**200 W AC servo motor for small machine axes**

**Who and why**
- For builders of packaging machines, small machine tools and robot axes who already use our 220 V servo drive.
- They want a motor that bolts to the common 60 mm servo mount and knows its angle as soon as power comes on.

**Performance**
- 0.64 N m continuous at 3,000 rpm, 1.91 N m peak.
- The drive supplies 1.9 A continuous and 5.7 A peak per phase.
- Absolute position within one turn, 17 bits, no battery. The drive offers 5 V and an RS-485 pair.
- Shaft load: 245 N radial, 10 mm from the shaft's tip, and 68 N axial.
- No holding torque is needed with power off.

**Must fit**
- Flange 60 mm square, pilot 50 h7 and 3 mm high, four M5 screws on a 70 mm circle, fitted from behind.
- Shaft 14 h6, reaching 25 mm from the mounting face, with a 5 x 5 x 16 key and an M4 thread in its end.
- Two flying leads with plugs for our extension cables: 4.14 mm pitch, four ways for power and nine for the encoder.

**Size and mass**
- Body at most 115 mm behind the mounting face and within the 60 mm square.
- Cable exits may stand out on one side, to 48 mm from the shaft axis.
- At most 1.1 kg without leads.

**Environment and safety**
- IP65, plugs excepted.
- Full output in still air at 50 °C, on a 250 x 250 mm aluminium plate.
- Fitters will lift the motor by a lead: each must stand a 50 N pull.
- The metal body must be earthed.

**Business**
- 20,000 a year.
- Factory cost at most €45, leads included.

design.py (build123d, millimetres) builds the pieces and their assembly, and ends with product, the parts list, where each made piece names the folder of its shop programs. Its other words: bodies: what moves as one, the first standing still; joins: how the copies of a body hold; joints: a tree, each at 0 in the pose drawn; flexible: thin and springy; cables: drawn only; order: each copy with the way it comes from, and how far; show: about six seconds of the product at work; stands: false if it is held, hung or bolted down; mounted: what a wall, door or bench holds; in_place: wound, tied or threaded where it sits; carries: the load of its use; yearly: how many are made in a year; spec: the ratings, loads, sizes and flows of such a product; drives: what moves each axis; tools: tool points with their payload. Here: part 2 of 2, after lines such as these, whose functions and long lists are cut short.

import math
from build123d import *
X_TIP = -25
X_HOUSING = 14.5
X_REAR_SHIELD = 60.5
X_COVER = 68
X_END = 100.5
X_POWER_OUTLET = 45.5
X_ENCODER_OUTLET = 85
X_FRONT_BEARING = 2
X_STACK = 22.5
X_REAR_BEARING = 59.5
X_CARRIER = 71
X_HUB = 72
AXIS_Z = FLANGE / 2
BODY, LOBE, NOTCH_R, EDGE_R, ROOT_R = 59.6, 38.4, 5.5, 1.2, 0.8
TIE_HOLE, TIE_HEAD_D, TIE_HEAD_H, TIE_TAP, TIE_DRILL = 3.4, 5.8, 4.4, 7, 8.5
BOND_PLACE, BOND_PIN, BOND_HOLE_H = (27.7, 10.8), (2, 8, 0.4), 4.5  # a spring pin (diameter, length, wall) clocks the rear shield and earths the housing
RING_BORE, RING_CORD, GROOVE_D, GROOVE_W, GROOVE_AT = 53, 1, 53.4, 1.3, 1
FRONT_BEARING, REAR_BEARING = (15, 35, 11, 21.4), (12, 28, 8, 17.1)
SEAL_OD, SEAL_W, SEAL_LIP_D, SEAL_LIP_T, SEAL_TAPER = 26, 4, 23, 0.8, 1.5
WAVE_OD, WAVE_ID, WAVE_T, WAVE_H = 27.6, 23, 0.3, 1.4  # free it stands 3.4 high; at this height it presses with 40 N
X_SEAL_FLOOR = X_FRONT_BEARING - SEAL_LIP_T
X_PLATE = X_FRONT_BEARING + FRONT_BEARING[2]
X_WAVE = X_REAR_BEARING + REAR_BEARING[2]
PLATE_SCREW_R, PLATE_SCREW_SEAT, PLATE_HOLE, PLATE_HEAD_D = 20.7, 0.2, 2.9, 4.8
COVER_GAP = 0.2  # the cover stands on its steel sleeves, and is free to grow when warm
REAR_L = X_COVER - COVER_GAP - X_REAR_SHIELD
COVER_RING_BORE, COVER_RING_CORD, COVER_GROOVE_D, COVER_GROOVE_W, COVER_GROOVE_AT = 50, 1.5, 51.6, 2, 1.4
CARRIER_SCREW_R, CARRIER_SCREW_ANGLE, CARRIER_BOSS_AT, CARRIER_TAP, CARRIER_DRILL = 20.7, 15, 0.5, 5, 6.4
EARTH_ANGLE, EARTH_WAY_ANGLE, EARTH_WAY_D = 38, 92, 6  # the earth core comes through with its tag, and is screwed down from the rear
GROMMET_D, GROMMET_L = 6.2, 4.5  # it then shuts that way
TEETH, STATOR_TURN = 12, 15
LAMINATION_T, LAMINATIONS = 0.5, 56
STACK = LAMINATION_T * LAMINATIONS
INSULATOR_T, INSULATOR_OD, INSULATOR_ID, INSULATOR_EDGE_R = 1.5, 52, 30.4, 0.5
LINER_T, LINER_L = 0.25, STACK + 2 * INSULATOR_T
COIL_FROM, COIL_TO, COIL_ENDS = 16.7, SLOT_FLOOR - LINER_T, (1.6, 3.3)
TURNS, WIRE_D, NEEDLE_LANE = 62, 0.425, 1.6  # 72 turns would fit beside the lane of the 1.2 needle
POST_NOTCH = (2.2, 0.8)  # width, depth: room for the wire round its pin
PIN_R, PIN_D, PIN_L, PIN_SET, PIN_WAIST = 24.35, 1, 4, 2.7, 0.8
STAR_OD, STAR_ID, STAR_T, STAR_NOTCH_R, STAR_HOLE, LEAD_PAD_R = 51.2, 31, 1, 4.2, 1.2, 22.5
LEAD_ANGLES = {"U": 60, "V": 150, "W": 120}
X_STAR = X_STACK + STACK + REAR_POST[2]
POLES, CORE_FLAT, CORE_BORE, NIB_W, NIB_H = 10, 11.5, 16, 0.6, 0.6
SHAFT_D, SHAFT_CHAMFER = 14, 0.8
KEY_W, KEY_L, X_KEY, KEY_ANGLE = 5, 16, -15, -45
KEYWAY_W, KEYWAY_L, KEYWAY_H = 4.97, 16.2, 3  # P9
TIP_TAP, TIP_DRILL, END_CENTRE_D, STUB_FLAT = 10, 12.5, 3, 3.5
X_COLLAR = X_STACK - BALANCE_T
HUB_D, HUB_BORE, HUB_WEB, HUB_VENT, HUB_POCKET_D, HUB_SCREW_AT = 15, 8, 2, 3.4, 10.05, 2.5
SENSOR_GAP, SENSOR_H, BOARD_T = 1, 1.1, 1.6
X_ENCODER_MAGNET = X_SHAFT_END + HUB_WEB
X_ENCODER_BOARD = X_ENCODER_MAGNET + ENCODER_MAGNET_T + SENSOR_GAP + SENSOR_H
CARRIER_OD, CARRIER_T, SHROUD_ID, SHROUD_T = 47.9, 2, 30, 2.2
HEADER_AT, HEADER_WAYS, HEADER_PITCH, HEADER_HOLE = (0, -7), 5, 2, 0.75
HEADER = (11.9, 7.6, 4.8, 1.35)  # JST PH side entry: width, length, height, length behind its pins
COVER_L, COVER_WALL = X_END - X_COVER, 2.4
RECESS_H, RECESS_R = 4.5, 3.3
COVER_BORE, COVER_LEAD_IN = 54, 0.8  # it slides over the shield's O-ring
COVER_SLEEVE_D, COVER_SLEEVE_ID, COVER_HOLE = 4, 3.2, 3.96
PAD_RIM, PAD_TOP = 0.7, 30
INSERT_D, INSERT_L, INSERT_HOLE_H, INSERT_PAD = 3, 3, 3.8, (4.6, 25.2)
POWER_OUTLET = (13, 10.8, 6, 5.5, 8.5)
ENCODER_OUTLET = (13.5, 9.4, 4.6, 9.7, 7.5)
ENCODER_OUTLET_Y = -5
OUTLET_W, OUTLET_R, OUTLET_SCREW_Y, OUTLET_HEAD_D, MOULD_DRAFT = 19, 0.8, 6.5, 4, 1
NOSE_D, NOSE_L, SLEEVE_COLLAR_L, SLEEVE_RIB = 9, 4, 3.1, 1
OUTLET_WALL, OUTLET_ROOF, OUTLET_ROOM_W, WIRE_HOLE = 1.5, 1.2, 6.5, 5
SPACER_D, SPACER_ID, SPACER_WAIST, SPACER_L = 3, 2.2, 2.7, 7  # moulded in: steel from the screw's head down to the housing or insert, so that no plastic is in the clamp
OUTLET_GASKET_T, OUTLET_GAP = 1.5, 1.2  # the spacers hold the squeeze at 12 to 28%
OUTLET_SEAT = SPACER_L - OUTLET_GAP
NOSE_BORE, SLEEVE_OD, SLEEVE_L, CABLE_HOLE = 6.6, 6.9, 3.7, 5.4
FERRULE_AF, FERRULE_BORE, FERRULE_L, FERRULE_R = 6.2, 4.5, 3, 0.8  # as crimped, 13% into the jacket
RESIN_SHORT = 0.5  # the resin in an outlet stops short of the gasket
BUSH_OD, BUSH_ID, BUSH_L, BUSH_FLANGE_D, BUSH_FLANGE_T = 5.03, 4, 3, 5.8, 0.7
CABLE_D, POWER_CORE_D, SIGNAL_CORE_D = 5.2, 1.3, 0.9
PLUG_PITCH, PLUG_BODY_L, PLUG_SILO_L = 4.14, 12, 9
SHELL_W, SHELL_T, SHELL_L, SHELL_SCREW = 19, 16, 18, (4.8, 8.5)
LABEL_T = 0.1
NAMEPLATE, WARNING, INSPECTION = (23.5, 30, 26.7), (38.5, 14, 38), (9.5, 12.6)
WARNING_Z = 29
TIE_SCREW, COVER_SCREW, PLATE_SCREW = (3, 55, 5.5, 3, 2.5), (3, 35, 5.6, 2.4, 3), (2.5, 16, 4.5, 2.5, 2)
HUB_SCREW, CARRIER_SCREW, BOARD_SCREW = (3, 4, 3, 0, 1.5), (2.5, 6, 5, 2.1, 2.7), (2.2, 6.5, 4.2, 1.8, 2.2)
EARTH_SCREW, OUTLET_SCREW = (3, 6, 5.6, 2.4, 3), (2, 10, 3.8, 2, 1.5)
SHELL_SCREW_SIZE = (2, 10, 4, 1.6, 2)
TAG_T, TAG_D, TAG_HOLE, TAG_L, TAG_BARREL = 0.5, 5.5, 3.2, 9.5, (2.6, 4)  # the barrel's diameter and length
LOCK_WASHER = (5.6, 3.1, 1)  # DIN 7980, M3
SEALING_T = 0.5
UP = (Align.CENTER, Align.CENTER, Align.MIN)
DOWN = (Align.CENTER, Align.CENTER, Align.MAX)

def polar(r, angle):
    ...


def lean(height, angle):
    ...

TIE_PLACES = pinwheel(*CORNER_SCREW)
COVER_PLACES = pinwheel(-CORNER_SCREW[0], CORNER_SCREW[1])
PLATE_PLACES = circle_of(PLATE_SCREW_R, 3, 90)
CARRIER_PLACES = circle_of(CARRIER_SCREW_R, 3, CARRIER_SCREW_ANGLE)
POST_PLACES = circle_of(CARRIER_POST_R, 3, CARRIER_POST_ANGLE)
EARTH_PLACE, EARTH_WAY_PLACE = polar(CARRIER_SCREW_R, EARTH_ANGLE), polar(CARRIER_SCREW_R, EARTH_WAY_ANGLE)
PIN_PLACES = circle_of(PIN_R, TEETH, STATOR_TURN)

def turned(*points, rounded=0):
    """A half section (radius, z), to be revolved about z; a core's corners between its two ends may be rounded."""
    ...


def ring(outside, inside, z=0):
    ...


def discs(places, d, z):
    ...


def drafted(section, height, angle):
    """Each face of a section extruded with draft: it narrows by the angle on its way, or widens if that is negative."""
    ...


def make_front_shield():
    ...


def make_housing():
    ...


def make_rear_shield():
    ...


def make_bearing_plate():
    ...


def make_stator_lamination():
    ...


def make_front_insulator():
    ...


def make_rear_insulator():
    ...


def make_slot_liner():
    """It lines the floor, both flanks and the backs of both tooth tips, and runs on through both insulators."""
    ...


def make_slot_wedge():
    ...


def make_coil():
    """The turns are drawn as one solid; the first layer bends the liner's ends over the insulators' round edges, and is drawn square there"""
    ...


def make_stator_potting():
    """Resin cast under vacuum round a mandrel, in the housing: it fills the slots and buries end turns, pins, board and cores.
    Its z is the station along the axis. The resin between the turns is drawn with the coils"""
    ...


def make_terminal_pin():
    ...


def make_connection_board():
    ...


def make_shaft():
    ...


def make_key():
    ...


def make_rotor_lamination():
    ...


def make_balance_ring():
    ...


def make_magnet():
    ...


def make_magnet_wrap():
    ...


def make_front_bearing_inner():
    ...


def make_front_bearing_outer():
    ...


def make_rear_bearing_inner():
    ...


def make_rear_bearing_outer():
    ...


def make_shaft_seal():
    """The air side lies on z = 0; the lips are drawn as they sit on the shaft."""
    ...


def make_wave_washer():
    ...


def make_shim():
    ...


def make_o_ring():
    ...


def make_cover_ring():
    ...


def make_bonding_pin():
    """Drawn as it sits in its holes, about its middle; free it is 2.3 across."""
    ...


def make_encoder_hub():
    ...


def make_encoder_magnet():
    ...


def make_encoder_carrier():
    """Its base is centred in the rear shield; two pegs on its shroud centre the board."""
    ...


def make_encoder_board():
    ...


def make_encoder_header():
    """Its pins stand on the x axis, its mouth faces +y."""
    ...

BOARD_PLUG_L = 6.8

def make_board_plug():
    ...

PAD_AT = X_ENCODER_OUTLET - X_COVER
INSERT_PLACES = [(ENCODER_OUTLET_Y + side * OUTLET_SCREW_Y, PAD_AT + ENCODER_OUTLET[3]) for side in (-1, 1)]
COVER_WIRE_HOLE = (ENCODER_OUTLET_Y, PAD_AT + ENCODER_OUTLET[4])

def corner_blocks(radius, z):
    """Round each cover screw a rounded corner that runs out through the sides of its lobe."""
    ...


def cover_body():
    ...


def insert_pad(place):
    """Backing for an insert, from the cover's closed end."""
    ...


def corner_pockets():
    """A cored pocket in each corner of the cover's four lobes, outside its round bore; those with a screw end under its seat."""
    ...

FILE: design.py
def cover_room():
    """The hollow of the cover: a round bore, with backing for the screws' recesses and one of the inserts."""
    r, ceiling = COVER_BORE / 2, COVER_L - COVER_WALL
    with BuildPart() as room:
        revolve(turned((0, 0), (r + 0.3, 0), (r, COVER_LEAD_IN), (r - lean(ceiling, 0.5), ceiling), (0, ceiling)), Axis.Z)
        fillet(room.faces().sort_by(Axis.Z)[-1].edges(), 0.8)
        add(drafted(corner_blocks(RECESS_R + 1.8, ceiling - RECESS_H), RECESS_H, -MOULD_DRAFT), mode=Mode.SUBTRACT)
        add(insert_pad(INSERT_PLACES[1]), mode=Mode.SUBTRACT)
    return room.part


def make_cover():
    pad = Plane.XZ.offset(-PAD_TOP)
    with BuildPart() as cover:
        add(cover_body())
        with BuildSketch(pad, mode=Mode.PRIVATE) as section:
            with Locations((ENCODER_OUTLET_Y, PAD_AT + ENCODER_OUTLET[0] / 2)):
                RectangleRounded(OUTLET_W + 2 * PAD_RIM, ENCODER_OUTLET[0] + PAD_RIM, OUTLET_R)
        add(drafted(section.sketch, 1.2, -5))
        add(drafted(corner_blocks(RECESS_R, COVER_L - RECESS_H), RECESS_H, -2), mode=Mode.SUBTRACT)
        add(cover_room(), mode=Mode.SUBTRACT)
        add(corner_pockets(), mode=Mode.SUBTRACT)
        extrude(discs(COVER_PLACES, COVER_HOLE, 0), amount=COVER_L, mode=Mode.SUBTRACT)
        with BuildSketch(pad, mode=Mode.PRIVATE) as section:
            with Locations(COVER_WIRE_HOLE):
                Circle(WIRE_HOLE / 2)
        add(drafted(section.sketch, 6, MOULD_DRAFT), mode=Mode.SUBTRACT)
        with BuildSketch(pad):
            with Locations(*INSERT_PLACES):
                Circle(INSERT_D / 2)
        extrude(amount=INSERT_HOLE_H, mode=Mode.SUBTRACT)
    return cover.part


COVER_SLEEVE_L = COVER_GAP + COVER_L - RECESS_H


def spacer_tube(outside, inside, length):
    with BuildPart() as tube:
        extrude(ring(outside, inside), amount=length)
        chamfer(tube.faces().sort_by(Axis.Z)[0].outer_wire().edges(), 0.1)
    return tube.part


def make_cover_sleeve():
    """It takes a cover screw's whole load, from the head to the rear shield."""
    return spacer_tube(COVER_SLEEVE_D, COVER_SLEEVE_ID, COVER_SLEEVE_L)


def outlet_screws(size):
    return [(size[3], side * OUTLET_SCREW_Y) for side in (-1, 1)]


def outlet_channel(size):
    """The way for the cores between the two screw columns; its sides key the ferrule's flats."""
    length, height, *_ = size
    with BuildPart() as channel:
        with BuildSketch(mode=Mode.PRIVATE) as section:
            with Locations((length / 2, 0)):
                RectangleRounded(length - 2 * OUTLET_WALL, OUTLET_ROOM_W, 0.3)
        add(drafted(section.sketch, height - OUTLET_ROOF, MOULD_DRAFT / 2))
    return channel.part


def outlet_pockets(size):
    """Cored corners before and behind the screw columns; a narrow one ends below the screw heads."""
    length, height, _, screw, _ = size
    inner, outer, column = OUTLET_ROOM_W / 2 + 1, OUTLET_W / 2 - OUTLET_WALL, SPACER_D / 2 + 1
    pockets = []
    for start, end in ((OUTLET_WALL, screw - column), (screw + column, length - OUTLET_WALL)):
        if end - start >= OUTLET_WALL:
            with BuildSketch() as section:
                with Locations(*[((start + end) / 2, side * (inner + outer) / 2) for side in (-1, 1)]):
                    RectangleRounded(end - start, outer - inner, 0.6)
            pockets += drafted(section.sketch, height - OUTLET_WALL if end - start > 2 * OUTLET_WALL else OUTLET_SEAT - 1, MOULD_DRAFT)
    return pockets


def outlet_form(size):
    """A cable outlet's outer form: it stands on z = 0 behind x = 0, and its nose points to -x."""
    length, height, nose, _, _ = size
    mouth = Plane.YZ.offset(-NOSE_L).shift_origin((-NOSE_L, 0, nose))
    with BuildPart() as block:
        with BuildSketch(mode=Mode.PRIVATE) as section:
            RectangleRounded(length, OUTLET_W, OUTLET_R, align=(Align.MIN, Align.CENTER))
        add(drafted(section.sketch, height, MOULD_DRAFT))
        fillet(block.faces().sort_by(Axis.Z)[-1].edges(), 0.4)
        with BuildSketch(mouth, mode=Mode.PRIVATE) as section:
            Circle(NOSE_D / 2 - lean(NOSE_L, MOULD_DRAFT) - 0.1)
        add(drafted(section.sketch, NOSE_L + 0.5, -MOULD_DRAFT))
        add([outlet_channel(size), *outlet_pockets(size)], mode=Mode.SUBTRACT)
        with BuildSketch(mouth, mode=Mode.PRIVATE) as section:
            Circle(NOSE_BORE / 2)
        add(drafted(section.sketch, NOSE_L, 0.5), mode=Mode.SUBTRACT)
        with BuildSketch(mouth):
            Circle(CABLE_HOLE / 2)
        extrude(amount=NOSE_L + OUTLET_WALL + 0.5, mode=Mode.SUBTRACT)
        extrude(discs(outlet_screws(size), SPACER_ID, 0), amount=OUTLET_SEAT, mode=Mode.SUBTRACT)
        add(drafted(discs(outlet_screws(size), OUTLET_HEAD_D, OUTLET_SEAT), height, -0.5), mode=Mode.SUBTRACT)
    return block.part


def outlet_spacers(size):
    return [Pos(*p, -OUTLET_GAP) * make_outlet_spacer() for p in outlet_screws(size)]


def outlet(size):
    spacers = outlet_spacers(size)
    with BuildPart() as block:
        add(outlet_form(size))
        add(spacers, mode=Mode.SUBTRACT)
    return block.part


def make_power_outlet():
    return outlet(POWER_OUTLET)


def make_encoder_outlet():
    return outlet(ENCODER_OUTLET)


def outlet_gasket(size):
    with BuildPart() as gasket:
        with BuildSketch():
            RectangleRounded(size[0], OUTLET_W, OUTLET_R, align=(Align.MIN, Align.CENTER))
            with Locations((size[4], 0)):
                Circle(BUSH_FLANGE_D / 2 + 0.1, mode=Mode.SUBTRACT)
            with Locations(*outlet_screws(size)):
                Circle(SPACER_D / 2, mode=Mode.SUBTRACT)
        extrude(amount=OUTLET_GASKET_T)
    return gasket.part


def make_power_gasket():
    return outlet_gasket(POWER_OUTLET)


def make_encoder_gasket():
    return outlet_gasket(ENCODER_OUTLET)


def make_outlet_spacer():
    with BuildPart() as spacer:
        add(spacer_tube(SPACER_D, SPACER_ID, SPACER_L))
        extrude(ring(2 * SPACER_D, SPACER_WAIST, SPACER_L / 2), amount=1, mode=Mode.SUBTRACT)  # keys it in the moulding
    return spacer.part


def make_cable_sleeve():
    """Its ribbed collar lies against the nose at z = 0; the nose squeezes the stem onto the cable."""
    bore, stem = CABLE_D / 2, SLEEVE_OD / 2
    with BuildPart() as sleeve:
        revolve(turned((bore, -SLEEVE_COLLAR_L), (NOSE_D / 2, -SLEEVE_COLLAR_L), (NOSE_D / 2, 0), (stem, 0), (stem, SLEEVE_L - 0.6), (stem - 0.3, SLEEVE_L), (bore, SLEEVE_L)), Axis.Z)
        fillet(sleeve.faces().sort_by(Axis.Z)[0].outer_wire().edges(), 0.6)
        with Locations((0, 0, -SLEEVE_RIB), (0, 0, -2 * SLEEVE_RIB)):
            Torus(NOSE_D / 2 + 0.15, 0.35, mode=Mode.SUBTRACT)
    return sleeve.part


def ferrule_section(plane=Plane.XY):
    with BuildSketch(plane) as section:
        RegularPolygon(FERRULE_AF / 2, 6, major_radius=False)
        fillet(section.vertices(), FERRULE_R)
    return section.sketch


def make_cable_ferrule():
    """Crimped on the jacket outside the outlet, then drawn back against the front wall."""
    with BuildPart() as ferrule:
        extrude(ferrule_section(), amount=FERRULE_L)
        Cylinder(FERRULE_BORE / 2, FERRULE_L, align=UP, mode=Mode.SUBTRACT)
    return ferrule.part


FERRULE_AT = OUTLET_WALL + 0.08


def outlet_potting(size):
    """Resin poured into the upturned outlet: it backs the ferrule, grips jacket and cores, and seals the lead's end."""
    with BuildPart() as resin:
        add(outlet_channel(size))
        Box(2 * size[0], OUTLET_W, RESIN_SHORT, align=UP, mode=Mode.SUBTRACT)
        extrude(ferrule_section(Plane((0, 0, size[2]), x_dir=(0, 0, 1), z_dir=(1, 0, 0))), amount=FERRULE_AT + FERRULE_L, mode=Mode.SUBTRACT)
    return resin.part


def make_power_outlet_potting():
    return outlet_potting(POWER_OUTLET)


def make_encoder_outlet_potting():
    return outlet_potting(ENCODER_OUTLET)


def make_wire_bush():
    with BuildPart() as bush:
        extrude(ring(BUSH_FLANGE_D, BUSH_ID), amount=BUSH_FLANGE_T)
        extrude(ring(BUSH_OD, BUSH_ID), amount=-BUSH_L)
        chamfer(bush.faces().sort_by(Axis.Z)[0].outer_wire().edges(), 0.3)
    return bush.part


def make_insert():
    with BuildPart() as insert:
        extrude(ring(INSERT_D, OUTLET_SCREW[0]), amount=-INSERT_L)
    return insert.part


def make_earth_grommet():
    """Slit along one side, to go over the core; the slit is drawn shut"""
    with BuildPart() as grommet:
        extrude(ring(GROMMET_D, POWER_CORE_D), amount=-GROMMET_L)
        chamfer(grommet.faces().sort_by(Axis.Z)[0].outer_wire().edges(), 0.4)
    return grommet.part


def make_earth_tag():
    barrel, barrel_l = TAG_BARREL
    with BuildPart() as tag:
        with BuildSketch():
            Circle(TAG_D / 2)
            Rectangle(TAG_L, barrel - 0.6, align=(Align.MIN, Align.CENTER))
            Circle(TAG_HOLE / 2, mode=Mode.SUBTRACT)
        extrude(amount=TAG_T)
        with BuildSketch(Plane.YZ.offset(TAG_L)):
            with Locations((0, barrel / 2 + 0.1)):
                Circle(barrel / 2)
                Circle(POWER_CORE_D / 2 + 0.05, mode=Mode.SUBTRACT)
        extrude(amount=-barrel_l)
    return tag.part


def make_lock_washer():
    outside, inside, height = LOCK_WASHER
    with BuildPart() as washer:
        extrude(ring(outside, inside), amount=height)
        with Locations(Location((outside / 2, 0, height / 2), (30, 0, 0))):  # the slanting split
            Box(outside / 2, 0.2, 4 * height, mode=Mode.SUBTRACT)
    return washer.part


def sealing_washer(size):
    with BuildPart() as washer:
        extrude(ring(size[2], size[0] + 0.2), amount=SEALING_T)
    return washer.part


def make_tie_washer():
    return sealing_washer(TIE_SCREW)


def make_plate_washer():
    return sealing_washer(PLATE_SCREW)


def make_outlet_washer():
    return sealing_washer(OUTLET_SCREW)


def plug_housing(ways):
    """A square plug of ways x ways silos with a latch; the wires enter at z = 0."""
    side = ways * PLUG_PITCH + 1.4
    with BuildPart() as plug:
        Box(side, side, PLUG_BODY_L, align=UP)
        with BuildSketch(Plane.XY.offset(PLUG_BODY_L)):
            with GridLocations(PLUG_PITCH, PLUG_PITCH, ways, ways):
                RectangleRounded(3.5, 3.5, 0.6)
                Circle(1.1, mode=Mode.SUBTRACT)
        extrude(amount=PLUG_SILO_L)
        with BuildSketch(Plane.XZ):  # latch
            with Locations((side / 2, PLUG_BODY_L)):
                Polygon((0, -2), (1.5, -2), (1.5, -3.5), (2.5, -3.5), (2.5, 6), (1.7, 6), (0.8, 4.5), (1.5, 4.5), (1.5, 0), (0, 0), align=None)
        extrude(amount=1.8, both=True)
        Cylinder(CABLE_D / 2, 4, align=UP, mode=Mode.SUBTRACT)
    return plug.part


def make_encoder_plug():
    return plug_housing(3)


def make_power_plug():
    return plug_housing(2)


SHELL_SOCKET, SHELL_SCREW_SEAT = 6.5, SHELL_T / 2 - 2.2


def make_plug_shell():
    """The encoder plug's cable clamp; the cable enters at z = 0. Its two halves are drawn shut as one piece"""
    half, side = SHELL_W / 2, 3 * PLUG_PITCH + 1.4
    outline = [(4, 2.5), (half - 3.5, 3.2), (half - 2, 1.8), (half - 0.3, 3), (half - 1.2, 5.5), (half, 9), (half, SHELL_L)]
    with BuildPart() as shell:
        with BuildSketch(Plane.XZ) as section:
            Polygon(*outline, *[(-x, z) for x, z in outline[::-1]], align=None)
            fillet(section.vertices().group_by(Axis.Y)[-1], 2)
            fillet([v for v in section.vertices() if v.Y < SHELL_L / 2], 0.7)
        extrude(amount=SHELL_T / 2, both=True)
        with BuildSketch(Plane.YZ):
            Polygon((4.5, 0), (SHELL_T / 2, 12), (SHELL_T / 2, SHELL_L), (-SHELL_T / 2, SHELL_L), (-SHELL_T / 2, 12), (-4.5, 0), align=None)
        extrude(amount=SHELL_W, both=True, mode=Mode.INTERSECT)
        Cylinder(4, 4, align=UP)
        Cylinder(CABLE_D / 2, SHELL_L, align=UP, mode=Mode.SUBTRACT)
        with Locations((0, 0, SHELL_L)):
            Box(side, side, SHELL_SOCKET, align=DOWN, mode=Mode.SUBTRACT)
        for d, amount in ((4.3, 4), (SHELL_SCREW_SIZE[0], -SHELL_T)):
            with BuildSketch(Plane.XZ.offset(SHELL_SCREW_SEAT)):
                with Locations((-SHELL_SCREW[0], SHELL_SCREW[1]), SHELL_SCREW):
                    Circle(d / 2)
            extrude(amount=amount, mode=Mode.SUBTRACT)
    return shell.part


def label(length, width, radius):
    with BuildPart() as film:
        with BuildSketch():
            RectangleRounded(length, width, radius)
        extrude(amount=LABEL_T)
    return film.part


def make_nameplate():
    return label(*NAMEPLATE[:2], 2)


def make_warning_label():
    return label(*WARNING[:2], 0.5)


def make_inspection_label():
    with BuildPart() as film:
        Cylinder(INSPECTION[0] / 2, LABEL_T, align=UP)
    return film.part


def cap_screw(d, length, head_d, head_h, key):
    with BuildPart() as screw:
        revolve(turned((0, -length), (0.38 * d, -length), (d / 2, 0.12 * d - length), (d / 2, 0), (head_d / 2, 0), (head_d / 2, 0.9 * head_h),
                       (head_d / 2 - 0.1 * head_h, head_h), (0, head_h)), Axis.Z)
        with BuildSketch(Plane.XY.offset(head_h)):
            RegularPolygon(key / 2, 6, major_radius=False)
        extrude(amount=-0.55 * head_h, mode=Mode.SUBTRACT)
    return screw.part


def pan_screw(d, length, head_d, head_h, recess, point=0.12):
    with BuildPart() as screw:
        revolve(turned((0, -length), (max(0.5 - point, 0.1) * d, -length), (d / 2, point * d - length), (d / 2, 0), (head_d / 2, 0), (head_d / 2, head_h), (0, head_h)), Axis.Z)
        fillet(screw.faces().sort_by(Axis.Z)[-1].edges(), head_h / 2)
        with BuildSketch(Plane.XY.offset(head_h)):
            Rectangle(recess, recess / 4)
            Rectangle(recess / 4, recess)
        extrude(amount=-0.6 * head_h, mode=Mode.SUBTRACT)
    return screw.part


def make_tie_screw():
    return cap_screw(*TIE_SCREW)


def make_plate_screw():
    return cap_screw(*PLATE_SCREW)


def make_hub_screw():
    d, length, _, _, key = HUB_SCREW
    with BuildPart() as screw:
        Cylinder(d / 2, length, align=DOWN)
        chamfer(screw.faces().sort_by(Axis.Z)[0].edges(), 0.12 * d)
        with BuildSketch():
            RegularPolygon(key / 2, 6, major_radius=False)
        extrude(amount=-key, mode=Mode.SUBTRACT)
    return screw.part


def make_outlet_screw():
    return cap_screw(*OUTLET_SCREW)


def make_cover_screw():
    return pan_screw(*COVER_SCREW)


def make_carrier_screw():
    return pan_screw(*CARRIER_SCREW)


def make_board_screw():
    return pan_screw(*BOARD_SCREW, point=0.8)


def make_earth_screw():
    return pan_screw(*EARTH_SCREW)


def make_shell_screw():
    return pan_screw(*SHELL_SCREW_SIZE)


def on_axis(x, turn=0, at=(0, 0), flip=False):
    """The place of a piece whose z runs along the motor, at station x; flipped, its z points to the front."""
    return Pos(x, 0, AXIS_Z) * Location(Plane.YZ) * Pos(*at) * Rot(0, 0, turn) * Rot(180 * flip, 0, 0)


def about_axis(x, r, angle):
    y, z = polar(r, angle)
    return (x, y, AXIS_Z + z)


X_TIE_SEAT = X_REAR_SHIELD + REAR_L - TIE_HEAD_H
POWER_SEAT = Pos(X_POWER_OUTLET, 0, AXIS_Z + BODY / 2 + OUTLET_GAP)
ENCODER_SEAT = Pos(X_ENCODER_OUTLET, ENCODER_OUTLET_Y, AXIS_Z + PAD_TOP + OUTLET_GAP)
OUTLETS = [(POWER_SEAT, POWER_OUTLET), (ENCODER_SEAT, ENCODER_OUTLET)]
UNDER_OUTLET = Pos(0, 0, -(OUTLET_GAP + OUTLET_GASKET_T) / 2)
ENCODER_PLUG_PLACE = Location(Plane((140.5, 58, 9.73), x_dir=(0.66, 0.2, 0.72), z_dir=(-0.48, 0.85, 0.204)))
POWER_PLUG_PLACE = Location(Plane((84, 78, PLUG_PITCH + 0.7), x_dir=(0, 0, 1), z_dir=(-1, 0, 0)))
TAG_PLACE = on_axis(X_CARRIER, EARTH_ANGLE + 103, EARTH_PLACE)
HEADER_PLACE = on_axis(X_ENCODER_BOARD + BOARD_T, at=HEADER_AT)
BOARD_PLUG_PLACE = HEADER_PLACE * Pos(0, 1.4, HEADER[2] / 2)
TOOTH_ANGLES = [STATOR_TURN + 360 * k / TEETH for k in range(TEETH)]

if __name__ == "__main__":
    stator_lamination, rotor_lamination, liner = make_stator_lamination(), make_rotor_lamination(), make_slot_liner()
    coil, pin, magnet, balance_ring, o_ring = make_coil(), make_terminal_pin(), make_magnet(), make_balance_ring(), make_o_ring()
    wedge, sleeve, ferrule, insert = make_slot_wedge(), make_cable_sleeve(), make_cable_ferrule(), make_insert()
    groove = GROOVE_AT + GROOVE_W / 2
    assembly = Compound(children=[
        on_axis(X_HOUSING) * make_housing(),  # Housing-1
        on_axis(0) * make_front_shield(),  # Front shield-1
        on_axis(X_REAR_SHIELD) * make_rear_shield(),  # Rear shield-1
        on_axis(X_COVER) * make_cover(),  # Cover-1
        *[on_axis(x) * o_ring for x in (X_HOUSING + groove, X_REAR_SHIELD - groove)],  # O-ring
        on_axis(X_REAR_SHIELD + REAR_L + COVER_GROOVE_AT + COVER_GROOVE_W / 2) * make_cover_ring(),  # Cover ring-1
        on_axis(X_REAR_SHIELD, at=BOND_PLACE) * make_bonding_pin(),  # Bonding pin-1
        *[on_axis(X_TIE_SEAT, at=p) * make_tie_washer() for p in TIE_PLACES],  # Tie washer
        *[on_axis(X_TIE_SEAT + SEALING_T, at=p) * make_tie_screw() for p in TIE_PLACES],  # Tie screw
        *[on_axis(X_STACK + k * LAMINATION_T, STATOR_TURN) * stator_lamination for k in range(LAMINATIONS)],  # Stator lamination
        on_axis(X_STACK, STATOR_TURN, flip=True) * make_front_insulator(),  # Front insulator-1
        on_axis(X_STACK + STACK, STATOR_TURN) * make_rear_insulator(),  # Rear insulator-1
        *[on_axis(X_STACK + (STACK - LINER_L) / 2, a + 180 / TEETH) * liner for a in TOOTH_ANGLES],  # Slot liner
        *[on_axis(X_STACK + (STACK - LINER_L) / 2, a + 180 / TEETH) * wedge for a in TOOTH_ANGLES],  # Slot wedge
        *[on_axis(X_STACK + STACK / 2, a) * coil for a in TOOTH_ANGLES],  # Coil
        *[on_axis(X_STAR - PIN_SET, at=p) * pin for p in PIN_PLACES],  # Terminal pin
        on_axis(X_STAR) * make_connection_board(),  # Connection board-1
        on_axis(0) * make_stator_potting(),  # Stator potting-1
        on_axis(0, KEY_ANGLE) * make_shaft(),  # Shaft-1
        on_axis(X_KEY, KEY_ANGLE) * Pos(SHAFT_D / 2 - KEYWAY_H, 0, 0) * Rot(0, 90, 0) * make_key(),  # Key-1
        *[on_axis(X_STACK + k * LAMINATION_T) * rotor_lamination for k in range(LAMINATIONS)],  # Rotor lamination
        *[on_axis(x) * balance_ring for x in (X_COLLAR, X_STACK + STACK)],  # Balance ring
        *[on_axis(X_STACK, 360 * k / POLES) * magnet for k in range(POLES)],  # Magnet
        on_axis(X_STACK) * make_magnet_wrap(),  # Magnet wrap-1
        on_axis(X_FRONT_BEARING) * make_front_bearing_inner(),  # Front bearing inner-1
        on_axis(X_FRONT_BEARING) * make_front_bearing_outer(),  # Front bearing outer-1
        on_axis(X_REAR_BEARING) * make_rear_bearing_inner(),  # Rear bearing inner-1
        on_axis(X_REAR_BEARING) * make_rear_bearing_outer(),  # Rear bearing outer-1
        on_axis(X_WAVE) * make_wave_washer(),  # Wave washer-1
        on_axis(X_WAVE + WAVE_H) * make_shim(),  # Shim-1
        on_axis(X_SEAL_FLOOR - SEAL_W) * make_shaft_seal(),  # Shaft seal-1
        on_axis(X_PLATE) * make_bearing_plate(),  # Bearing plate-1
        *[on_axis(PLATE_SCREW_SEAT, at=p, flip=True) * make_plate_washer() for p in PLATE_PLACES],  # Plate washer
        *[on_axis(PLATE_SCREW_SEAT - SEALING_T, at=p, flip=True) * make_plate_screw() for p in PLATE_PLACES],  # Plate screw
        on_axis(X_CARRIER, at=EARTH_WAY_PLACE) * make_earth_grommet(),  # Earth grommet-1
        TAG_PLACE * make_earth_tag(),  # Earth tag-1
        TAG_PLACE * Pos(0, 0, TAG_T) * make_lock_washer(),  # Lock washer-1
        TAG_PLACE * Pos(0, 0, TAG_T + LOCK_WASHER[2]) * make_earth_screw(),  # Earth screw-1
        on_axis(X_HUB, KEY_ANGLE) * make_encoder_hub(),  # Encoder hub-1
        on_axis(X_ENCODER_MAGNET) * make_encoder_magnet(),  # Encoder magnet-1
        on_axis(X_HUB + HUB_SCREW_AT, KEY_ANGLE) * Pos(STUB_FLAT + HUB_SCREW[1], 0, 0) * Rot(0, 90, 0) * make_hub_screw(),  # Hub screw-1
        on_axis(X_CARRIER) * make_encoder_carrier(),  # Encoder carrier-1
        *[on_axis(X_CARRIER + CARRIER_T, at=p) * make_carrier_screw() for p in CARRIER_PLACES],  # Carrier screw
        on_axis(X_ENCODER_BOARD) * make_encoder_board(),  # Encoder board-1
        *[on_axis(X_ENCODER_BOARD + BOARD_T, at=p) * make_board_screw() for p in POST_PLACES],  # Board screw
        HEADER_PLACE * make_encoder_header(),  # Encoder header-1
        BOARD_PLUG_PLACE * make_board_plug(),  # Board plug-1
        *[on_axis(X_COVER - COVER_GAP, at=p) * make_cover_sleeve() for p in COVER_PLACES],  # Cover sleeve
        *[on_axis(X_END - RECESS_H, at=p) * make_cover_screw() for p in COVER_PLACES],  # Cover screw
        *[ENCODER_SEAT * Pos(*p, -OUTLET_GAP) * insert for p in outlet_screws(ENCODER_OUTLET)],  # Insert
        POWER_SEAT * Pos(POWER_OUTLET[4], 0, -OUTLET_GAP) * make_wire_bush(),  # Wire bush-1
        POWER_SEAT * make_power_outlet(),  # Power outlet-1
        ENCODER_SEAT * make_encoder_outlet(),  # Encoder outlet-1
        POWER_SEAT * UNDER_OUTLET * make_power_gasket(),  # Power gasket-1
        ENCODER_SEAT * UNDER_OUTLET * make_encoder_gasket(),  # Encoder gasket-1
        *[seat * Pos(*p, -OUTLET_GAP) * make_outlet_spacer() for seat, size in OUTLETS for p in outlet_screws(size)],  # Outlet spacer
        *[POWER_SEAT * Pos(*p, OUTLET_SEAT) * make_outlet_washer() for p in outlet_screws(POWER_OUTLET)],  # Outlet washer
        *[seat * Pos(*p, OUTLET_SEAT + SEALING_T * (size == POWER_OUTLET)) * make_outlet_screw() for seat, size in OUTLETS for p in outlet_screws(size)],  # Outlet screw
        *[seat * Pos(-NOSE_L, 0, size[2]) * Rot(0, 90, 0) * sleeve for seat, size in OUTLETS],  # Cable sleeve
        *[seat * Pos(FERRULE_AT, 0, size[2]) * Rot(0, 90, 0) * ferrule for seat, size in OUTLETS],  # Cable ferrule
        POWER_SEAT * make_power_outlet_potting(),  # Power outlet potting-1
        ENCODER_SEAT * make_encoder_outlet_potting(),  # Encoder outlet potting-1
        ENCODER_PLUG_PLACE * make_plug_shell(),  # Plug shell-1
        ENCODER_PLUG_PLACE * Pos(0, 0, SHELL_L - SHELL_SOCKET) * make_encoder_plug(),  # Encoder plug-1
        *[ENCODER_PLUG_PLACE * Pos(side * SHELL_SCREW[0], -SHELL_SCREW_SEAT, SHELL_SCREW[1]) * Rot(90, 0, 0) * make_shell_screw() for side in (-1, 1)],  # Shell screw
        POWER_PLUG_PLACE * make_power_plug(),  # Power plug-1
        Pos(NAMEPLATE[2], 0, AXIS_Z + BODY / 2) * make_nameplate(),  # Nameplate-1
        Pos(WARNING[2], -BODY / 2, WARNING_Z) * Rot(90, 0, 0) * make_warning_label(),  # Warning label-1
        Pos(INSPECTION[1], -BODY / 2, AXIS_Z) * Rot(90, 0, 0) * make_inspection_label(),  # Inspection label-1
    ])


def copies(name, count):
    return [f"{name}-{k + 1}" for k in range(count)]


def spot(place, x=0, y=0, z=0):
    return (place * Pos(x, y, z)).position


def course(points, start, end):
    """Each point of a cable's way with its heading: start at the first, end at the last."""
    spots = [Vector(p) for p in points]
    headings = [Vector(start), *((b - a).normalized() + (c - b).normalized() for a, b, c in zip(spots, spots[1:], spots[2:])), Vector(end)]
    return [(p, heading.normalized()) for p, heading in zip(spots, headings)]


def cable(d, finish, stations):
    return {"d": d, "finish": finish, "through": [["frame", [round(v, 2) for v in p], [round(v, 3) for v in heading]] for p, heading in stations]}


def jacket(seat, size):
    """Where a lead's jacket ends inside its outlet, and where it leaves the sleeve."""
    return [spot(seat, x, 0, size[2]) for x in (JACKET_END, -NOSE_L - SLEEVE_COLLAR_L)]


def beside(stations, offset):
    """A way that runs alongside another."""
    result, offset = [], Vector(offset)
    for point, heading in stations:
        offset = (offset - heading * offset.dot(heading)).normalized() * offset.length
        result.append((point + offset, heading))
    return result


def down_the_outlet(lead, seat, size, y, level):
    """One core from its plug along the jacket, and on a quarter circle down to the wire hole."""
    inward = [(point, -heading) for point, heading in beside(lead[1:], (0, y, level))[::-1]]
    r = size[4] + level - JACKET_END
    arc = [polar(1, angle) for angle in (90, 45, 0)]
    return inward + [(spot(seat, JACKET_END + r * c, y, size[2] + level - r + r * s), Vector(s, 0, -c)) for c, s in arc]


def power_core(finish, side, upper, way, end, heading):
    """One core of the power lead: through the bush in the housing wall, and on inside the stator's resin."""
    stations = down_the_outlet(POWER_LEAD, *OUTLETS[0], 0.7 * side, 0.7 if upper else -0.7)
    x, y, _ = stations[-1][0]
    points = [Vector(x, y, AXIS_Z + BODY / 2 - BUSH_L / 2), *(Vector(about_axis(*p)) for p in way), Vector(end)]
    return cable(POWER_CORE_D, finish, stations + course(points, BELOW, heading))

def phase_core(phase, finish, side, upper, way):
    pad = about_axis(X_STAR + STAR_T + POWER_CORE_D / 2, LEAD_PAD_R, LEAD_ANGLES[phase])
    return power_core(finish, side, upper, way, pad, Vector(pad) - Vector(about_axis(*way[-1])))


def signal_core(k, finish):
    """One core of the encoder lead: through the cover's wall, round the loop that lets the cover be lifted off, and into the board's plug."""
    k -= (HEADER_WAYS - 1) / 2
    stations = down_the_outlet(ENCODER_LEAD, *OUTLETS[1], 0.6 * k, 0.5 if k % 2 else -0.5)
    contact = spot(BOARD_PLUG_PLACE, k * HEADER_PITCH, BOARD_PLUG_L - 1.5)
    loop = beside(SERVICE_LOOP, (0, 0.95 * k, 0)) if k else SERVICE_LOOP
    return cable(SIGNAL_CORE_D, finish, stations + loop + [(contact, Vector(BELOW))])


def coil_crown(r, angle, above=0):
    """A point on the rear end of a coil."""
    overhang = COIL_ENDS[0] + (COIL_ENDS[1] - COIL_ENDS[0]) * (r - COIL_FROM) / (COIL_TO - COIL_FROM)
    return about_axis(X_STACK + STACK + INSULATOR_T + overhang + above, r, angle)


def coil_tail(angle):
    """A coil's free end, wrapped round its pin under the connection board."""
    outward = polar(1, angle)
    return cable(WIRE_D, "copper", course([coil_crown(COIL_TO - 2, angle), about_axis(X_STAR - POST_NOTCH[1] / 2, PIN_R - PIN_D / 2, angle)], (1, *outward), (0, *outward)))


def coil_bridge(angle):
    """The wire that runs on from one coil of a pair to the other."""
    r, pitch = COIL_FROM + 1.5, 360 / TEETH
    points = [coil_crown(r, angle), coil_crown(r, angle + pitch / 2, WIRE_D), coil_crown(r, angle + pitch)]
    return cable(WIRE_D, "copper", course(points, (0.2, *polar(1, angle + 90)), (-0.2, *polar(1, angle + pitch + 90))))


def plug_way(x=0, y=0, z=0):
    return [round(v, 4) for v in spot(ENCODER_PLUG_PLACE, x, y, z) - ENCODER_PLUG_PLACE.position]


FRONT, REAR, TOP, BELOW, SIDE = [-1, 0, 0], [1, 0, 0], [0, 0, 1], [0, 0, -1], [0, -1, 0]
JACKET_END = FERRULE_AT + FERRULE_L
POWER_LOOP = [(33, 1.5, 67), (26.5, 8, 68), (22.5, 18, 71), (23.5, 28, 75.5), (30, 35, 80), (41, 35, 81), (52, 28, 78.5), (62, 18, 75.5), (73.5, 7, 73.5),
              (84, 0, 73.5), (95, -1, 73.5), (107, 4, 74.5), (119, 15, 78), (129.5, 30, 80), (138, 48, 77), (142, 66, 68), (141, 80, 54.5), (135.5, 87, 45),
              (125.5, 90, 36), (116, 88, 25), (103, 82, 9)]
ENCODER_LOOP = [(70, -8, 64.5), (60, -12.5, 64), (50.5, -13.5, 63.5), (40.5, -13.5, 64), (31, -12, 66.5), (23.5, -9, 71.5), (19.5, -4, 78), (19, 2, 82), (22.5, 9, 83.5),
                (27, 16, 81.5), (31.5, 23, 76), (35, 31, 68), (36, 39, 57), (39, 47, 38), (50, 52, 15), (70, 51, 3), (92, 44, 2.7), (102.5, 31, 2.7), (104, 17, 2.7),
                (109.5, 6, 2.7), (120, 5, 2.7), (132, 14.5, 3), (142, 27, 4), (145.5, 39, 6), (144.5, 49, 8.3)]
SERVICE_LOOP = course([(92.5, -5, 53), (93.5, -9, 42), (95, -12, 29), (95.5, -6, 17), (95, 6, 15.5), (93, 16, 23), (90.5, 18.5, 35), (88.5, 14.5, 45),
                       (87.8, 7, 47.5), (87.6, 1.5, 43.5), (87.6, 0, 38)], BELOW, BELOW)
POWER_LEAD = course([*jacket(*OUTLETS[0]), *POWER_LOOP, spot(POWER_PLUG_PLACE, z=3)], FRONT, FRONT)
ENCODER_LEAD = course([*jacket(*OUTLETS[1]), *ENCODER_LOOP, spot(ENCODER_PLUG_PLACE), spot(ENCODER_PLUG_PLACE, z=SHELL_L - SHELL_SOCKET + 3)], FRONT, plug_way(z=1))

STATOR, CORE = copies("Stator lamination", LAMINATIONS), copies("Rotor lamination", LAMINATIONS)
MAGNETS, COILS, LINERS, PINS = copies("Magnet", POLES), copies("Coil", TEETH), copies("Slot liner", TEETH), copies("Terminal pin", TEETH)
WEDGES, SPACERS, OUTLET_SCREWS = copies("Slot wedge", TEETH), copies("Outlet spacer", 4), copies("Outlet screw", 4)
RED, BLACK = "#c0322b plastic", "glossy black paint"


def put(names, way=None, travel=20):
    step = {"put": [names] if isinstance(names, str) else names}
    return step | {"from": list(way), "travel": travel} if way else step


def screw(standard, size, finish="zinc steel"):
    return {"bought": f"{standard} M{size[0]}x{size[1]}", "finish": finish}


product = {
    "name": "200 W AC servo motor, 60 mm flange",
    "yearly": 20000,
    "pieces": {
        "Housing": {"folder": "housing", "material": "aluminium 6063-T6", "finish": BLACK},
        "Front shield": {"folder": "front_shield", "material": "aluminium A380", "finish": BLACK},
        "Rear shield": {"folder": "rear_shield", "material": "aluminium A380", "finish": BLACK},
        "Cover": {"folder": "cover", "material": "PBT-GF30 V0", "finish": RED},
        "Stator lamination": {"folder": "stator_lamination", "material": "electrical steel M400-50A", "finish": "steel"},
        "Front insulator": {"folder": "front_insulator", "material": "PA6-GF30 V0", "finish": "black plastic"},
        "Rear insulator": {"folder": "rear_insulator", "material": "PA6-GF30 V0", "finish": "black plastic"},
        # the film is bought on the reel; the inserting machine cuts and creases it
        "Slot liner": {"bought": f"creased slot liner, aramid and polyester laminate {LINER_T}, class F, cut to {LINER_L:g}", "material": "PET", "finish": "white plastic", "grams": 0.22,
                       "flexible": True},
        "Slot wedge": {"bought": f"glass-epoxy slot wedge 4.4 x 0.65, class F, cut to {LINER_L:g}", "material": "glass fibre", "finish": "#c9b56b plastic", "grams": 0.15},
        "Coil": {"bought": f"enamelled copper winding wire {WIRE_D} mm, class F, {TURNS} turns a stator coil, 1.9 A", "material": "copper", "finish": "copper", "grams": 6.1},
        "Stator potting": {"bought": "filled epoxy potting resin, class F, V0, 0.8 W/m K", "material": "epoxy resin", "finish": "#3b2f2a plastic", "grams": 32},
        "Terminal pin": {"bought": "tinned brass terminal pin 1 x 4", "material": "brass", "finish": "tinned", "grams": 0.025},
        "Connection board": {"folder": "connection_board", "material": "FR4", "finish": "green"},
        "Shaft": {"folder": "shaft", "material": "steel C45", "finish": "bright steel"},
        "Key": {"bought": "parallel key DIN6885 A 5 x 5 x 16, steel C45", "material": "steel C45", "finish": "bright steel", "grams": 2.93},
        "Rotor lamination": {"folder": "rotor_lamination", "material": "electrical steel M400-50A", "finish": "steel"},
        "Balance ring": {"folder": "balance_ring", "material": "brass C260", "finish": "brass"},
        "Magnet": {"bought": "neodymium motor magnet N42SH, loaf 27.5 x 6.6 x 2.8", "material": "neodymium", "finish": "nickel", "grams": 3.6},
        "Magnet wrap": {"bought": "glass-fibre banding tape 27.5 x 0.1 with epoxy, two turns", "material": "glass fibre", "finish": "#c9b56b plastic", "grams": 0.9},
        # both bearings are sealed, and have C3 clearance for their tight fit on the shaft
        "Front bearing inner": {"bought": "BEARING 6202-2RZ C3", "material": "steel", "finish": "steel", "grams": 13},
        "Front bearing outer": {"bought": "BEARING 6202-2RZ C3", "material": "steel", "finish": "steel", "grams": 32},
        "Rear bearing inner": {"bought": "BEARING 6001-2RZ C3", "material": "steel", "finish": "steel", "grams": 6},
        "Rear bearing outer": {"bought": "BEARING 6001-2RZ C3", "material": "steel", "finish": "steel", "grams": 16},
        "Wave washer": {"bought": "wave spring washer for bearing 6001, 27.6 x 23 x 0.3, 40 N", "material": "spring steel", "finish": "bright steel", "grams": 0.431, "flexible": True},
        "Shim": {"bought": "shim ring DIN 988 20 x 28 x 0.2", "material": "spring steel", "finish": "bright steel", "grams": 0.47},
        "Shaft seal": {"bought": "rotary shaft seal 15 x 26 x 4, slim section, type AS, fkm", "material": "rubber", "finish": "black rubber", "grams": 3},
        "Bearing plate": {"folder": "bearing_plate", "material": "structural steel S355", "finish": "zinc steel"},
        "O-ring": {"bought": f"ORING {RING_BORE}x{RING_CORD}", "material": "rubber NBR"},
        "Cover ring": {"bought": f"ORING {COVER_RING_BORE}x{COVER_RING_CORD}", "material": "rubber NBR"},
        "Bonding pin": {"bought": "slotted spring pin ISO 8752 2 x 8, heavy duty, stainless", "material": "stainless spring steel 301", "finish": "stainless steel", "grams": 0.12},
        "Earth tag": {"bought": "bare crimp ring terminal 0.5 mm2, M3", "material": "copper, tinned", "finish": "tinned", "grams": 0.25},
        "Earth grommet": {"bought": "slit cable grommet 1.3 x 6 x 4.5, silicone", "material": "silicone", "finish": "black rubber", "grams": 0.15, "flexible": True},
        "Lock washer": {"bought": "spring lock washer M3, DIN 7980, square section, 3.1 x 5.6 x 1", "material": "zinc steel", "finish": "zinc steel", "grams": 0.102},
        "Encoder hub": {"folder": "encoder_hub", "material": "aluminium 6061-T6", "finish": "aluminium"},
        "Encoder magnet": {"bought": "neodymium disc magnet N35SH 10 x 2.5, magnetised across its diameter", "material": "neodymium", "finish": "nickel", "grams": 1.5},
        "Encoder carrier": {"folder": "encoder_carrier", "material": "PBT-GF30", "finish": "black plastic"},
        "Encoder board": {"folder": "encoder_board", "material": "FR4", "finish": "green"},
        "Encoder header": {"bought": "JST PH header S5B-PH-K, 5 pins, 100 V, 2 A", "material": "PA6", "finish": "white plastic", "grams": 0.3},
        "Board plug": {"bought": "JST PH plug PHR-5 with crimp contacts, keyed, 100 V, 2 A", "material": "PA6", "finish": "white plastic", "grams": 0.3},
        "Cover sleeve": {"bought": "spacer tube 3.2 x 4 x 28.2, stainless", "material": "stainless steel 304", "finish": "stainless steel", "grams": 1},
        "Insert": {"bought": f"INSERT M2x{INSERT_L}"},
        "Power outlet": {"folder": "power_outlet", "material": "PBT-GF30 V0", "finish": RED},
        "Encoder outlet": {"folder": "encoder_outlet", "material": "PBT-GF30 V0", "finish": RED},
        "Power gasket": {"folder": "power_gasket", "material": "silicone", "finish": "#c0322b rubber"},
        "Encoder gasket": {"folder": "encoder_gasket", "material": "silicone", "finish": "#c0322b rubber"},
        "Outlet spacer": {"bought": "grooved spacer tube 2.2 x 3 x 7 for moulding in, stainless", "material": "stainless steel 304", "finish": "stainless steel", "grams": 0.18},
        "Cable sleeve": {"folder": "cable_sleeve", "material": "silicone", "finish": "#c0322b rubber"},
        "Cable ferrule": {"bought": "crimp sleeve 5.3 x 7 x 3, hexagon crimp 6.2, cable strain relief clamp", "material": "brass", "finish": "tinned", "grams": 0.43},
        "Power outlet potting": {"bought": "filled epoxy potting resin, class F, V0", "material": "epoxy resin", "finish": "#3b2f2a plastic", "grams": 0.76},
        "Encoder outlet potting": {"bought": "filled epoxy potting resin, class F, V0", "material": "epoxy resin", "finish": "#3b2f2a plastic", "grams": 0.66},
        "Wire bush": {"bought": "nylon insulating bush, cable grommet 4 x 5 x 3", "material": "PA6", "finish": "white plastic", "grams": 0.04},
        "Plug shell": {"bought": "cable clamp shell for a 9-way plug, 4.14 pitch", "material": "PA6", "finish": "black plastic", "grams": 4,
                       "threads": [{"male": False, "d": 2, "pitch": 0.4, "from": [x, -SHELL_SCREW_SEAT, SHELL_SCREW[1]], "to": [x, SHELL_SCREW_SEAT + 1, SHELL_SCREW[1]]}
                                   for x in (-SHELL_SCREW[0], SHELL_SCREW[0])]},
        "Encoder plug": {"bought": "keyed cable plug, 9 ways, 4.14 pitch, with crimp contacts, 600 V, 6 A", "material": "PA6", "finish": "#e6e2d3 plastic", "grams": 4},
        "Power plug": {"bought": "keyed cable plug, 4 ways, 4.14 pitch, with crimp contacts, 600 V, 9 A", "material": "PA6", "finish": "#e6e2d3 plastic", "grams": 2.5},
        "Nameplate": {"folder": "nameplate", "material": "PET", "finish": "#d8d8d8 plastic"},
        "Warning label": {"folder": "warning_label", "material": "PET", "finish": "white plastic"},
        "Inspection label": {"folder": "inspection_label", "material": "PET", "finish": "white plastic"},
        "Tie washer": {"bought": "soft aluminium sealing washer 3.2 x 5.5 x 0.5", "material": "aluminium", "finish": "aluminium", "grams": 0.02},
        "Plate washer": {"bought": "soft aluminium sealing washer 2.7 x 4.5 x 0.5", "material": "aluminium", "finish": "aluminium", "grams": 0.014},
        # for the power outlet only: the encoder outlet's screws end in blind holes
        "Outlet washer": {"bought": "soft aluminium sealing washer 2.2 x 3.8 x 0.5", "material": "aluminium", "finish": "aluminium", "grams": 0.01},
        "Tie screw": screw("ISO4762", TIE_SCREW),
        "Plate screw": screw("ISO4762", PLATE_SCREW, "stainless steel"),
        "Hub screw": screw("ISO4026", HUB_SCREW, "stainless steel"),
        "Outlet screw": screw("ISO4762", OUTLET_SCREW, "stainless steel"),
        "Cover screw": screw("ISO7045", COVER_SCREW),
        "Carrier screw": screw("ISO7045", CARRIER_SCREW),
        "Earth screw": screw("ISO7045", EARTH_SCREW),
        "Shell screw": screw("ISO7045", SHELL_SCREW_SIZE),
        "Board screw": {"bought": "TAPPING 2.2x6.5"},
    },
    "bodies": {
        "frame": ["Housing-1"],
        "rotor": ["Shaft-1", "Key-1", *CORE, *copies("Balance ring", 2), *MAGNETS, "Magnet wrap-1", "Front bearing inner-1", "Rear bearing inner-1",
                  "Encoder hub-1", "Encoder magnet-1", "Hub screw-1"],
    },
    "joins": [
        *[[name, "Housing-1", "press"] for name in STATOR[:-2]],  # shrunk in, with the housing at 150 C; the last two lie in the relief
        *[[a, b, "glue"] for stack in (STATOR, CORE) for a, b in zip(stack, stack[1:])],  # bonding varnish on the strip
        *[["Rear insulator-1", name, "overmould"] for name in PINS],
        *[[name, "Connection board-1", "solder"] for name in PINS],
        *[[name, end, "tie"] for name in COILS for end in ("Front insulator-1", "Rear insulator-1")],
        *[["Stator potting-1", name, "glue"] for name in ("Housing-1", "Connection board-1", *COILS, *WEDGES)],
        ["Bonding pin-1", "Housing-1", "press"],
        ["Bonding pin-1", "Rear shield-1", "press"],
        # the bonded pack and the balance rings sit on a straight knurl, whose crests are ground to size; its grooves are not drawn
        *[[name, "Shaft-1", "press"] for name in (*CORE, *copies("Balance ring", 2), "Key-1", "Front bearing inner-1", "Rear bearing inner-1")],
        ["Balance ring-1", CORE[0], "glue"],  # both rings are bedded on the pack's ends in the magnets' adhesive
        ["Balance ring-2", CORE[-1], "glue"],
        # each magnet is also bonded along its flat on the core, which carries the torque; only its front end is listed
        *[[name, "Balance ring-1", "glue"] for name in MAGNETS],
        *[["Magnet wrap-1", name, "glue"] for name in MAGNETS],
        ["Shaft seal-1", "Front shield-1", "press"],  # its rubber rim is 0.2 over the bore and is drawn as fitted
        ["Hub screw-1", "Encoder hub-1", "glue"],  # thread lock, as on the next four lines
        *[[name, "Bearing plate-1", "glue"] for name in copies("Plate screw", 3)],
        *[[name, "Front shield-1", "glue"] for name in copies("Tie screw", 4)],
        *[[name, "Rear shield-1", "glue"] for name in (*copies("Carrier screw", 3), *copies("Cover screw", 4))],
        *[[name, seat, "glue"] for name, seat in zip(OUTLET_SCREWS, ("Housing-1", "Housing-1", "Insert-1", "Insert-2"))],
        ["Encoder magnet-1", "Encoder hub-1", "glue"],
        ["Encoder header-1", "Encoder board-1", "solder"],
        ["Board plug-1", "Encoder header-1", "press"],  # the connector's own friction lock, pulled by hand
        *[[name, "Cover-1", "press"] for name in copies("Insert", 2)],  # knurled and set in hot
        *[[name, "Cover-1", "press"] for name in copies("Cover sleeve", 4)],
        *[["Power outlet-1", name, "overmould"] for name in SPACERS[:2]],
        *[["Encoder outlet-1", name, "overmould"] for name in SPACERS[2:]],
        *[["Power outlet potting-1", name, "glue"] for name in ("Power outlet-1", "Cable ferrule-1")],
        *[["Encoder outlet potting-1", name, "glue"] for name in ("Encoder outlet-1", "Cable ferrule-2")],
        ["Wire bush-1", "Housing-1", "press"],
        ["Earth grommet-1", "Rear shield-1", "press"],
        ["Cable sleeve-1", "Power outlet-1", "press"],
        ["Cable sleeve-2", "Encoder outlet-1", "press"],
        ["Encoder plug-1", "Plug shell-1", "clamp"],
        ["Nameplate-1", "Housing-1", "glue"],
        ["Warning label-1", "Housing-1", "glue"],
        ["Inspection label-1", "Housing-1", "glue"],  # it lies across the seam and sticks to the front shield too
    ],
    "joints": [{"name": "shaft", "type": "hinge", "on": "frame", "moves": "rotor", "at": [X_FRONT_BEARING + FRONT_BEARING[2] / 2, 0, AXIS_Z], "axis": REAR}],
    # 248 turns a phase give 0.41 N m an ampere cold and 0.38 with the magnets at 100 C; warm, and less 0.045 N m of drag,
    # the shaft gives 0.67 N m at 1.9 A and 2.0 N m at 5.7 A; 3000 rpm
    "drives": [{"joint": "shaft", "by": [STATOR[LAMINATIONS // 2], "Magnet-1"], "rated": 0.64, "peak": 1.91, "speed": 18000, "brake": False}],
    "tools": [{"on": "Shaft-1", "at": [X_KEY, 0, AXIS_Z], "payload_kg": 25}],  # the shaft's radial rating of 245 N, given as a weight
    # Supply rails, both from the separate drive, which also holds the fuse, the overload trip and the stop circuit
    # The motor has no brake or fan. A phase has 2.3 ohms cold; at rated output 31 W of copper loss and 14 W of other loss leave through resin, housing and flange.
    # On a 250 x 250 plate in air of 40 C the frame reaches about 90 C and the winding 115 C: a class B rise, in class F materials
    #   U, V, W: inverter on 220 V mains, 1.9 A rated and 5.7 A peak; power plug (9 A), 0.5 mm2 cores, connection board, pins, twelve coils in star
    #   earth: power plug, green and yellow core, ring terminal under its own screw and lock washer on bare metal of the rear shield;
    #     on to the housing and the stator through the bonding pin and the bare end faces that the tie screws clamp
    #   5 V, 0.1 A, ground and RS-485 pair: encoder plug, 0.14 mm2 cores, board plug, encoder board (3.3 V regulator, sensor, controller, line driver)
    #   screen of the encoder lead: earthed in the drive through the plug's FG way; its sleeved drain wire ends on the board plug's fifth way
    "cables": [
        cable(CABLE_D, "black rubber", POWER_LEAD),
        cable(CABLE_D, "black rubber", ENCODER_LEAD),
        phase_core("U", "red plastic", 1, False, [(54.6, 23.8, 88), (57.3, 22.9, 86), (58.6, 21.9, 75)]),
        phase_core("V", "white plastic", -1, False, [(54.6, 23.8, 92), (57.3, 22.8, 93), (58.9, 20.6, 101), (58.9, 19.6, 116), (58.4, 20.2, 135)]),
        phase_core("W", "black plastic", -1, True, [(55.6, 25.2, 93), (57.9, 23.6, 99), (58.3, 22.9, 110)]),
        power_core("#9acd32 plastic", 1, True, [(56, 24.9, 88.5), (59.5, 22.6, 90), *[(x, CARRIER_SCREW_R, EARTH_WAY_ANGLE) for x in (64, 67, 70, 72.5)],
                                                (76, 20.7, 86), (75.6, 20.9, 76), (72.8, 21.2, 68)],
                   spot(TAG_PLACE, TAG_L - 2, 0, TAG_BARREL[0] / 2 + 0.1), spot(TAG_PLACE) - spot(TAG_PLACE, 1)),
        *[signal_core(k, finish) for k, finish in enumerate(("grey plastic", "yellow plastic", "blue plastic", "black plastic", "red plastic"))],
        *[coil_tail(angle) for angle in TOOTH_ANGLES],
        *[coil_bridge(angle) for angle in TOOTH_ANGLES[::2]],
    ],
    "order": [
        put("Housing-1"),
        {"group": "stator", "steps": [
            put(STATOR[0]), *[put(name, REAR, 5) for name in STATOR[1:]],
            put(LINERS, REAR, 30), put("Front insulator-1", FRONT),
            {"group": "pinned insulator", "steps": [put("Rear insulator-1"), put(PINS, REAR)]}, put("@pinned insulator", REAR),
            {"put": COILS, "in_place": "wound"}, put(WEDGES, FRONT, 40), put("Connection board-1", REAR)]},
        put("@stator", FRONT, 50),
        # the power lead goes in while the connection board can still be reached; then the stator is potted, with the earth core standing out
        put("Wire bush-1", TOP), put("Power gasket-1", TOP),
        {"group": "power outlet", "steps": [put("Power outlet-1"), put(SPACERS[:2], TOP), put("Cable sleeve-1", FRONT), put("Cable ferrule-1", BELOW),
                                            {"put": ["Power outlet potting-1"], "in_place": "poured"}]},
        put("@power outlet", TOP), put(copies("Outlet washer", 2), TOP), put(OUTLET_SCREWS[:2], TOP), put("Power plug-1", TOP),
        {"put": ["Stator potting-1"], "in_place": "poured"}, put("Bonding pin-1", REAR),
        # the bearing is clamped in the open shield; the shaft is then pressed in, against a sleeve that backs the inner ring through the seal's seat
        {"group": "front", "steps": [
            put("Front shield-1"), put("O-ring-1", REAR), put(["Front bearing inner-1", "Front bearing outer-1"], REAR),
            put("Bearing plate-1", REAR), put(copies("Plate washer", 3), FRONT), put(copies("Plate screw", 3), FRONT),
            {"group": "rotor", "steps": [
                put("Shaft-1"), put("Balance ring-1", REAR, 62),
                {"group": "core", "steps": [put(CORE[0]), *[put(name, REAR, 5) for name in CORE[1:]]]}, put("@core", REAR, 60),
                *[put(name, [0, *polar(1, 360 * k / POLES)], 8) for k, name in enumerate(MAGNETS)],
                put("Balance ring-2", REAR, 35), {"put": ["Magnet wrap-1"], "in_place": "wound"},
                put(["Rear bearing inner-1", "Rear bearing outer-1"], REAR, 24)]},
            put("@rotor", REAR, 46)]},
        put("@front", FRONT, 68),
        {"group": "rear", "steps": [put("Rear shield-1"), put("O-ring-2", FRONT), put("Cover ring-1", REAR), put("Shim-1", FRONT), put("Wave washer-1", FRONT)]},
        put("@rear", REAR, 25),  # it slides over the earth core
        put(copies("Tie washer", 4), REAR), put(copies("Tie screw", 4), REAR, 65),
        put("Earth grommet-1", REAR), put("Earth tag-1", REAR), put("Lock washer-1", REAR), put("Earth screw-1", REAR),
        {"group": "hub", "steps": [put("Encoder hub-1"), put("Encoder magnet-1", REAR)]},
        put("@hub", REAR), put("Hub screw-1", [0, *polar(1, KEY_ANGLE)], 8),
        put("Encoder carrier-1", REAR), put(copies("Carrier screw", 3), REAR),
        {"group": "board", "steps": [put("Encoder board-1"), put("Encoder header-1", REAR)]},
        put("@board", REAR), put(copies("Board screw", 3), REAR),
        {"group": "cover", "steps": [
            put("Cover-1"), put(copies("Cover sleeve", 4), REAR, 35), put(copies("Insert", 2), TOP), put("Encoder gasket-1", TOP),
            {"group": "encoder outlet", "steps": [put("Encoder outlet-1"), put(SPACERS[2:], TOP), put("Cable sleeve-2", FRONT), put("Cable ferrule-2", BELOW),
                                                  {"put": ["Encoder outlet potting-1"], "in_place": "poured"}]},
            put("@encoder outlet", TOP), put(OUTLET_SCREWS[2:], TOP)]},
        put("Board plug-1", TOP),  # its contacts are passed through the cover's hole before they go into the plug
        # on the test stand the sensor is then trimmed over one turn against a master encoder, and the zero is stored with the rotor held by direct current
        put("@cover", REAR, 30), put(copies("Cover screw", 4), REAR, 42),
        {"group": "plug", "steps": [put("Plug shell-1"), put("Encoder plug-1", plug_way(z=1)), put(copies("Shell screw", 2), plug_way(y=-1))]},
        put("@plug", TOP),
        put("Shaft seal-1", FRONT, 30), put("Key-1", [0, *polar(1, KEY_ANGLE)], 8),
        put("Nameplate-1", TOP), put(["Warning label-1", "Inspection label-1"], SIDE),
    ],
    "show": [{"move": {"shaft": 180}, "seconds": 0.8}, {"move": {"shaft": 90}, "seconds": 0.6}, {"move": {"shaft": 1170}, "seconds": 2.4, "steady": True},
             {"move": {"shaft": 0}, "seconds": 2.2}],
    "carries": [{"on": ["Shaft-1"], "newtons": 245}],
    "stands": False,
    "mounted": ["Front shield-1"],
    "spec": {
        "grams": 950,
        "volts": 220, "watts": 200, "ip": 65,
        "mates": [["Front shield-1", "PCD 70"]],
        "loads": [{"on": "Shaft-1", "newtons": 245, "way": [0, 0, -1], "at": [X_KEY, 0, AXIS_Z]}, {"on": "Shaft-1", "newtons": 68, "way": REAR, "at": [X_TIP, 0, AXIS_Z]},
                  {"joint": "shaft", "newton_metres": 1.91}],
    },
}
